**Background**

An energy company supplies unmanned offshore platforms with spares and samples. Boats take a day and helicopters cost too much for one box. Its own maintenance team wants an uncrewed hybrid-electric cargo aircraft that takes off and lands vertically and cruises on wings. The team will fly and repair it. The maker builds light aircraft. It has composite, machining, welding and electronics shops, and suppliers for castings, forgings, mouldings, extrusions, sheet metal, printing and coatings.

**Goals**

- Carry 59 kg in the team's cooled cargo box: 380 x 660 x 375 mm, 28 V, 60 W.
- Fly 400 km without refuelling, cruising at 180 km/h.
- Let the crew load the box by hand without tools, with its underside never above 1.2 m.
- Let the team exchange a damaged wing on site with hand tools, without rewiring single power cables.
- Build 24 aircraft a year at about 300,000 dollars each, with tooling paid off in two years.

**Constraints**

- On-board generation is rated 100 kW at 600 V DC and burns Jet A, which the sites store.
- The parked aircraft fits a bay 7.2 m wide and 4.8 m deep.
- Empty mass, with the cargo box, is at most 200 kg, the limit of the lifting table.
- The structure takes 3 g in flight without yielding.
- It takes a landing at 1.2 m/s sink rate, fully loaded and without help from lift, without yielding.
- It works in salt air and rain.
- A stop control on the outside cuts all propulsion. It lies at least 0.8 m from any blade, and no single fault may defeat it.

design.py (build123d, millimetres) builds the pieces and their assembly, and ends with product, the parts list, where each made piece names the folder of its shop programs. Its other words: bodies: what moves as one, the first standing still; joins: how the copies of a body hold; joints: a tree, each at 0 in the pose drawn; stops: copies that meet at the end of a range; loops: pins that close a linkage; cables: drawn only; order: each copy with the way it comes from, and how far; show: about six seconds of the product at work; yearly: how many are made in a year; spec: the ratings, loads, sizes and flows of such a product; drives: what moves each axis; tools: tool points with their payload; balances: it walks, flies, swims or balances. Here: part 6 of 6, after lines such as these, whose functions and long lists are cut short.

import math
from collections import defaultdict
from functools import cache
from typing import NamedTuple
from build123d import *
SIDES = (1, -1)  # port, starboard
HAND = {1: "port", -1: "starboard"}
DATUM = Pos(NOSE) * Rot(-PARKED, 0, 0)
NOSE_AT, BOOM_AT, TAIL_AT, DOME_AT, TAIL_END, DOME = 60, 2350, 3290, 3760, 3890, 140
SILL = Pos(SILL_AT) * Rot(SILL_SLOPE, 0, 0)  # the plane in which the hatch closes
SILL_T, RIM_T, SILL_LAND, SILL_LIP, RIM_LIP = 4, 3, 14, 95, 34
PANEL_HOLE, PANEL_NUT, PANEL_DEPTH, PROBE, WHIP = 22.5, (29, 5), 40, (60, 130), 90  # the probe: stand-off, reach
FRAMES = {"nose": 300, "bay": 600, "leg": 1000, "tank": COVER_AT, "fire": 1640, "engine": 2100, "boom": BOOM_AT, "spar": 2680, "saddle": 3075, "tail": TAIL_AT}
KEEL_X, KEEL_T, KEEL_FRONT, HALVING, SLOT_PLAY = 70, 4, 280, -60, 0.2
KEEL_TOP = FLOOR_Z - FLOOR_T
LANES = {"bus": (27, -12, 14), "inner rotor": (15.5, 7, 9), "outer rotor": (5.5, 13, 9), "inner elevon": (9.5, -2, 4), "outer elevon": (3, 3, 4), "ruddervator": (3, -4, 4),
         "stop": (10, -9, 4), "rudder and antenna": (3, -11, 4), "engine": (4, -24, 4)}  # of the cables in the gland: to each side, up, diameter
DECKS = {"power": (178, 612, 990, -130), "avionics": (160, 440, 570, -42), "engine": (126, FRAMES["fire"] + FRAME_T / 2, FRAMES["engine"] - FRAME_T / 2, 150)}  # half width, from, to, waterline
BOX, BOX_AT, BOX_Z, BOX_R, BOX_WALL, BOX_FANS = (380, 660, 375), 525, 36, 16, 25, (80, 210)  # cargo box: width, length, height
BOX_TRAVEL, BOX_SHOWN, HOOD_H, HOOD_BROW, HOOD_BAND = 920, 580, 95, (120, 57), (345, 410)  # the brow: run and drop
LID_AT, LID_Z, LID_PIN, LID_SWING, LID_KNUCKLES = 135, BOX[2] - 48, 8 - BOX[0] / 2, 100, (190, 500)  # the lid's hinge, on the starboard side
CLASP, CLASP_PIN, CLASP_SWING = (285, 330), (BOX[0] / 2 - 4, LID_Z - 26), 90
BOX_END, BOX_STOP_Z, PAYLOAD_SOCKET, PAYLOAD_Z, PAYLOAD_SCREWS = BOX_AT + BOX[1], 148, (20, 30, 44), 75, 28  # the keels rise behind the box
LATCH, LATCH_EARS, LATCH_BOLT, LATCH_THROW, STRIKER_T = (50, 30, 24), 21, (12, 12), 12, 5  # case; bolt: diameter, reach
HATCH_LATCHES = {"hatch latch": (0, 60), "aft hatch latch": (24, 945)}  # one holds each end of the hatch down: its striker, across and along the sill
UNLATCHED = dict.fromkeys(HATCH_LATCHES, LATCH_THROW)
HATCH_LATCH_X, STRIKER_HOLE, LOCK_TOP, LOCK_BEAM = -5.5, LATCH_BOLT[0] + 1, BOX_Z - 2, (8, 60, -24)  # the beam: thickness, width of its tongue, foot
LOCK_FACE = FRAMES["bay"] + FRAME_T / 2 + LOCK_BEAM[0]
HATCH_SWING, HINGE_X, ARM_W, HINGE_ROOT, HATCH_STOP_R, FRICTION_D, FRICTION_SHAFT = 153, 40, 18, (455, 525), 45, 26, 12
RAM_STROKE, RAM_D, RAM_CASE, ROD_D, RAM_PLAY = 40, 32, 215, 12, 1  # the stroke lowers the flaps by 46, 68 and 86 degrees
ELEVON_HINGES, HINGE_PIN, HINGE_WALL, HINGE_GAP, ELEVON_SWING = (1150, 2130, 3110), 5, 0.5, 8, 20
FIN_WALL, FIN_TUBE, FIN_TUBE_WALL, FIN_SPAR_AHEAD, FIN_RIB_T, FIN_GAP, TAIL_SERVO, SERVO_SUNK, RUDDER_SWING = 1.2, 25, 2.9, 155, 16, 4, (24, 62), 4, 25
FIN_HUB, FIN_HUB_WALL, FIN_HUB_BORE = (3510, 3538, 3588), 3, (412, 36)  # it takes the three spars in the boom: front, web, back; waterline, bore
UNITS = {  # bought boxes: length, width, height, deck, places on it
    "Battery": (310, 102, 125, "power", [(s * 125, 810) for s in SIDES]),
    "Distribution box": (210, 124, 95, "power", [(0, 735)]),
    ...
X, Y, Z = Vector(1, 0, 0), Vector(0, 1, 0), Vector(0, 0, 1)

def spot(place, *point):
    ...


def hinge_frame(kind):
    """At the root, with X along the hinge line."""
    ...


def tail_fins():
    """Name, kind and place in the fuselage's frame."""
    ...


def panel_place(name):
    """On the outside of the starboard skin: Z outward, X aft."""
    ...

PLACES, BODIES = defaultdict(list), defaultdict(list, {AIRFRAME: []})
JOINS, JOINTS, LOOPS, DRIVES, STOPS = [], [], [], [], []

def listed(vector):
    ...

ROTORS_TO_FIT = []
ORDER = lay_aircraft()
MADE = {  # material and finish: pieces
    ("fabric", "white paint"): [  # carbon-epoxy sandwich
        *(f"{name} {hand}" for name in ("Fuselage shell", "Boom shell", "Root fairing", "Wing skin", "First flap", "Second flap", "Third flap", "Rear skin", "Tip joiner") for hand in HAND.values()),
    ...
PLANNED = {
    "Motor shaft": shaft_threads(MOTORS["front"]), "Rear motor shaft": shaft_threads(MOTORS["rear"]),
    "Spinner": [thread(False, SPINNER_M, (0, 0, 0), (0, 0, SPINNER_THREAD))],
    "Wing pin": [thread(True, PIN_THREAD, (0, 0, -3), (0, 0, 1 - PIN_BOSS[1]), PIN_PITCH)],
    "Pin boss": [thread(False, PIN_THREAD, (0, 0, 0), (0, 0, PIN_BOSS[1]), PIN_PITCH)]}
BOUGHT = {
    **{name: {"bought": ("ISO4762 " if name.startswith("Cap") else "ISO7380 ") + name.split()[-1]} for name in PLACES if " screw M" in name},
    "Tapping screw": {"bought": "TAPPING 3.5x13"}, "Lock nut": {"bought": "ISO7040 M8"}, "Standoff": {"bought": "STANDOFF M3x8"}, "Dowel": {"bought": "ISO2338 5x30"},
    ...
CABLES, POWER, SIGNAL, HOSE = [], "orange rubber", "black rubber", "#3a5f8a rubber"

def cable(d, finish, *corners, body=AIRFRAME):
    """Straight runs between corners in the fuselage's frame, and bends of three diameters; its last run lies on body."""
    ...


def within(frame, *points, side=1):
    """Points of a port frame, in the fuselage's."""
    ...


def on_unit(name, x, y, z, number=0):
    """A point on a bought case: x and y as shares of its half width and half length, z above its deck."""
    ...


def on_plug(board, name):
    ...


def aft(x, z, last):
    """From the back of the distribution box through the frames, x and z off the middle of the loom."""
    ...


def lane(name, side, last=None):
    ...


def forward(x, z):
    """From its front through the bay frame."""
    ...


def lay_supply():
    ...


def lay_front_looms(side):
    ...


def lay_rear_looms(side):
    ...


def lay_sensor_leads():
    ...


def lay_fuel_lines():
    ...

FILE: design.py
def lay_small_leads():
    boom = lambda x, z: [(x, FRAMES["spar"], 318 + z), (x, FRAMES["saddle"] - 20, 345 + z), (x, FRAMES["saddle"] + 20, 347 + z)]
    for (_, kind, place), (name, side) in zip(tail_fins(), (("ruddervator", 1), ("ruddervator", -1), ("rudder and antenna", 1))):
        x, z, back = side * LANES[name][0], LANES[name][1], -TAIL_SERVO[1] - SERVO_SUNK
        ends = [spot(place * hinge_frame(kind), back - d, 0, 0) for d in (16, 0)]
        cable(4, SIGNAL, *lane(name, side), *boom(x, z), (x, TAIL_AT, 404 + z), (x, 3400, 420 + z / 2), (x, FIN_HUB[2] + 60, 414 + z / 2), *ends)
    for side in SIDES:
        button, plug = ([spot(panel_place(name), 0, side * 4.5, -PANEL_DEPTH - reach) for reach in (0, 45)] for name in ("Stop button", "Arming plug"))
        cable(4, SIGNAL, *lane("stop", side), *boom(side * LANES["stop"][0], LANES["stop"][1]), (-8, button[1].Y - 8, button[1].Z), button[1] - Y * 3, button[0] - Y * 3)
        cable(3, SIGNAL, *(p + Y * 3 for p in button), *plug[::-1])
    edge, level, inlet = DECKS["engine"][0] + 14, DECKS["engine"][3], on_unit("Engine controller", -1, 0, 15)
    cable(4, SIGNAL, *lane("engine", -1, 4), (-edge, inlet.Y - 80, level - 25), (-edge, inlet.Y, inlet.Z), inlet)
    for number in (0, 1):
        pump, outlet = on_unit("Fuel pump", -1, 0, 20, number), on_unit("Engine controller", 1, number - 0.5, 20)
        cable(4, SIGNAL, outlet, (25, outlet.Y, outlet.Z), (28, pump.Y, pump.Z) if number == 0 else (30, outlet.Y, pump.Z), pump if number == 0 else (pump.X, outlet.Y, pump.Z))
    behind, ahead, high = DECKS["avionics"][2] + 12, DECKS["avionics"][1] - 8, KEEL_TOP - 7
    over = lambda plug, y: [(plug.X, y, high), (plug.X, plug.Y, high), plug]
    for k, name in enumerate(("28 V", "CAN 1", "CAN 2")):
        plug, start = on_plug("Flight board", name), forward(7 * k - 7, 22)[0]
        x = plug.X + 8 * (k == 2)
        cable(4, SIGNAL, start, (start.X, behind, start.Z), (x, behind, -52), (x, behind, high), *over(plug, behind)[1:])
    for k, name in enumerate(("Channel A", "Channel B")):
        plug, z = on_plug("Stop board", name), -78 - 6 * k
        cable(4, SIGNAL, *forward(-14, 17 - 6 * k), (plug.X, 548 - 10 * k, z), (plug.X, behind, z + 12), *over(plug, behind))
    under = lambda plug: [(plug.X, 462, -78), (plug.X, ahead, -62), *over(plug, ahead)]
    cable(4, SIGNAL, *under(on_plug("Flight board", "Stop board"))[::-1], *under(on_plug("Stop board", "Flight board")))
    radio = on_unit("Radio", 1, 0.5, 18)
    cable(4, SIGNAL, *forward(14, 17), (radio.X + 18, 548, -78), (radio.X + 18, radio.Y, radio.Z), radio)
    radio, plug = on_unit("Radio", 0, -1, 20), on_plug("Flight board", "Radio")
    cable(4, SIGNAL, radio, (radio.X, ahead, radio.Z), (radio.X, ahead, -62), (90, 470, -78), (plug.X, 470, -78), *under(plug)[1:])
    start = on_unit("Distribution box", 0.5, -0.6, UNITS["Distribution box"][2])
    cable(3, SIGNAL, start, start + Z * 22, (0, start.Y - 10, start.Z + 22), (0, LOCK_FACE + LATCH[2], start.Z + 22))
    x, y = KEEL_X - KEEL_T / 2 - PAYLOAD_SOCKET[0] / 2, BOX_END + PAYLOAD_SOCKET[1]
    cable(4, SIGNAL, *aft(17, 14, 1), (17, BOX_END, -38), (x, y + 25, -20), (x, y + 25, PAYLOAD_Z), (x, y, PAYLOAD_Z))
    nose, tail = (DATUM * SILL * Pos(x + HATCH_LATCH_X - LATCH[0] / 2, y, -SILL_T) for x, y in HATCH_LATCHES.values())
    cable(3, SIGNAL, *forward(0, 12), (0, 440, -60), (0, FRAMES["nose"] - 10, -45), *within(nose, *((-12, v, -14) for v in (50, LATCH[1] / 2))))
    y, (bend, inlet) = FRAMES["leg"] + 22, within(tail, (0, 0, -56), (0, 0, -LATCH[2]))
    cable(3, SIGNAL, *aft(23, 14, 1), (23, 1110, -38), (205, 1110, -38), (262, y, 80), (262, y, 300), (190, y, 470), (bend.X, y, bend.Z), bend, inlet)


lay_supply()
lay_fuel_lines()
lay_sensor_leads()
lay_small_leads()
for each in SIDES:
    lay_front_looms(each)
    lay_rear_looms(each)

RAMS = [f"{hand} {which} ram" for hand in HAND.values() for which in ("inner", "outer")]
SURFACES = [joint["name"] for joint in JOINTS if joint["name"].endswith(("elevon", "ruddervator", "rudder"))]
PROPELLERS = [rotor.body for _, rotor, _ in ROTORS_TO_FIT]

product = {
    "name": "Odys hybrid-electric VTOL cargo aircraft",
    "yearly": 24,
    "pieces": {**{name: {"folder": name.lower().replace(" ", "_"), "material": material, "finish": finish, **({"threads": PLANNED[name]} if name in PLANNED else {})}
                  for (material, finish), names in MADE.items() for name in names}, **BOUGHT},
    "bodies": dict(BODIES), "joins": JOINS, "joints": JOINTS, "loops": LOOPS, "stops": STOPS, "drives": DRIVES, "cables": CABLES, "order": ORDER,
    "balances": True,
    "tools": [{"on": "Cargo box-1", "at": listed(spot(DATUM, 0, BOX_AT + BOX[1] / 2, BOX_Z + BOX[2] / 3)), "payload_kg": 59}],
    "spec": {"grams": 166000, "size": [6400, None, None], "volts": 600, "watts": 100000},
    "show": [
        {"move": {**UNLATCHED, "cargo lock": LATCH_THROW}, "seconds": 0.2},
        {"move": {"front hatch arm port": HATCH_SWING}, "seconds": 0.7},
        {"move": {"cargo box": BOX_SHOWN}, "seconds": 0.5},
        {"move": {"cargo clasp": CLASP_SWING}, "seconds": 0.1},
        {"move": {"cargo lid": LID_SWING}, "seconds": 0.4},
        {"move": {"cargo lid": 0}, "seconds": 0.3},
        {"move": {"cargo clasp": 0}, "seconds": 0.1},
        {"move": {"cargo box": 0}, "seconds": 0.5},
        {"move": {"front hatch arm port": 0}, "seconds": 0.7},
        {"move": {**dict.fromkeys(HATCH_LATCHES, 0), "cargo lock": 0}, "seconds": 0.2},
        {"move": {**dict.fromkeys(RAMS, RAM_STROKE), **dict.fromkeys(PROPELLERS, 360), "generator": 360}, "seconds": 1.2},
        {"move": {**dict.fromkeys(SURFACES, ELEVON_SWING), **dict.fromkeys(PROPELLERS, 720), "generator": 720}, "seconds": 1, "steady": True},
        {"move": {**dict.fromkeys(RAMS, 0), **dict.fromkeys(SURFACES, -ELEVON_SWING), **dict.fromkeys(PROPELLERS, 1260), "generator": 1260}, "seconds": 1.2, "steady": True}]}
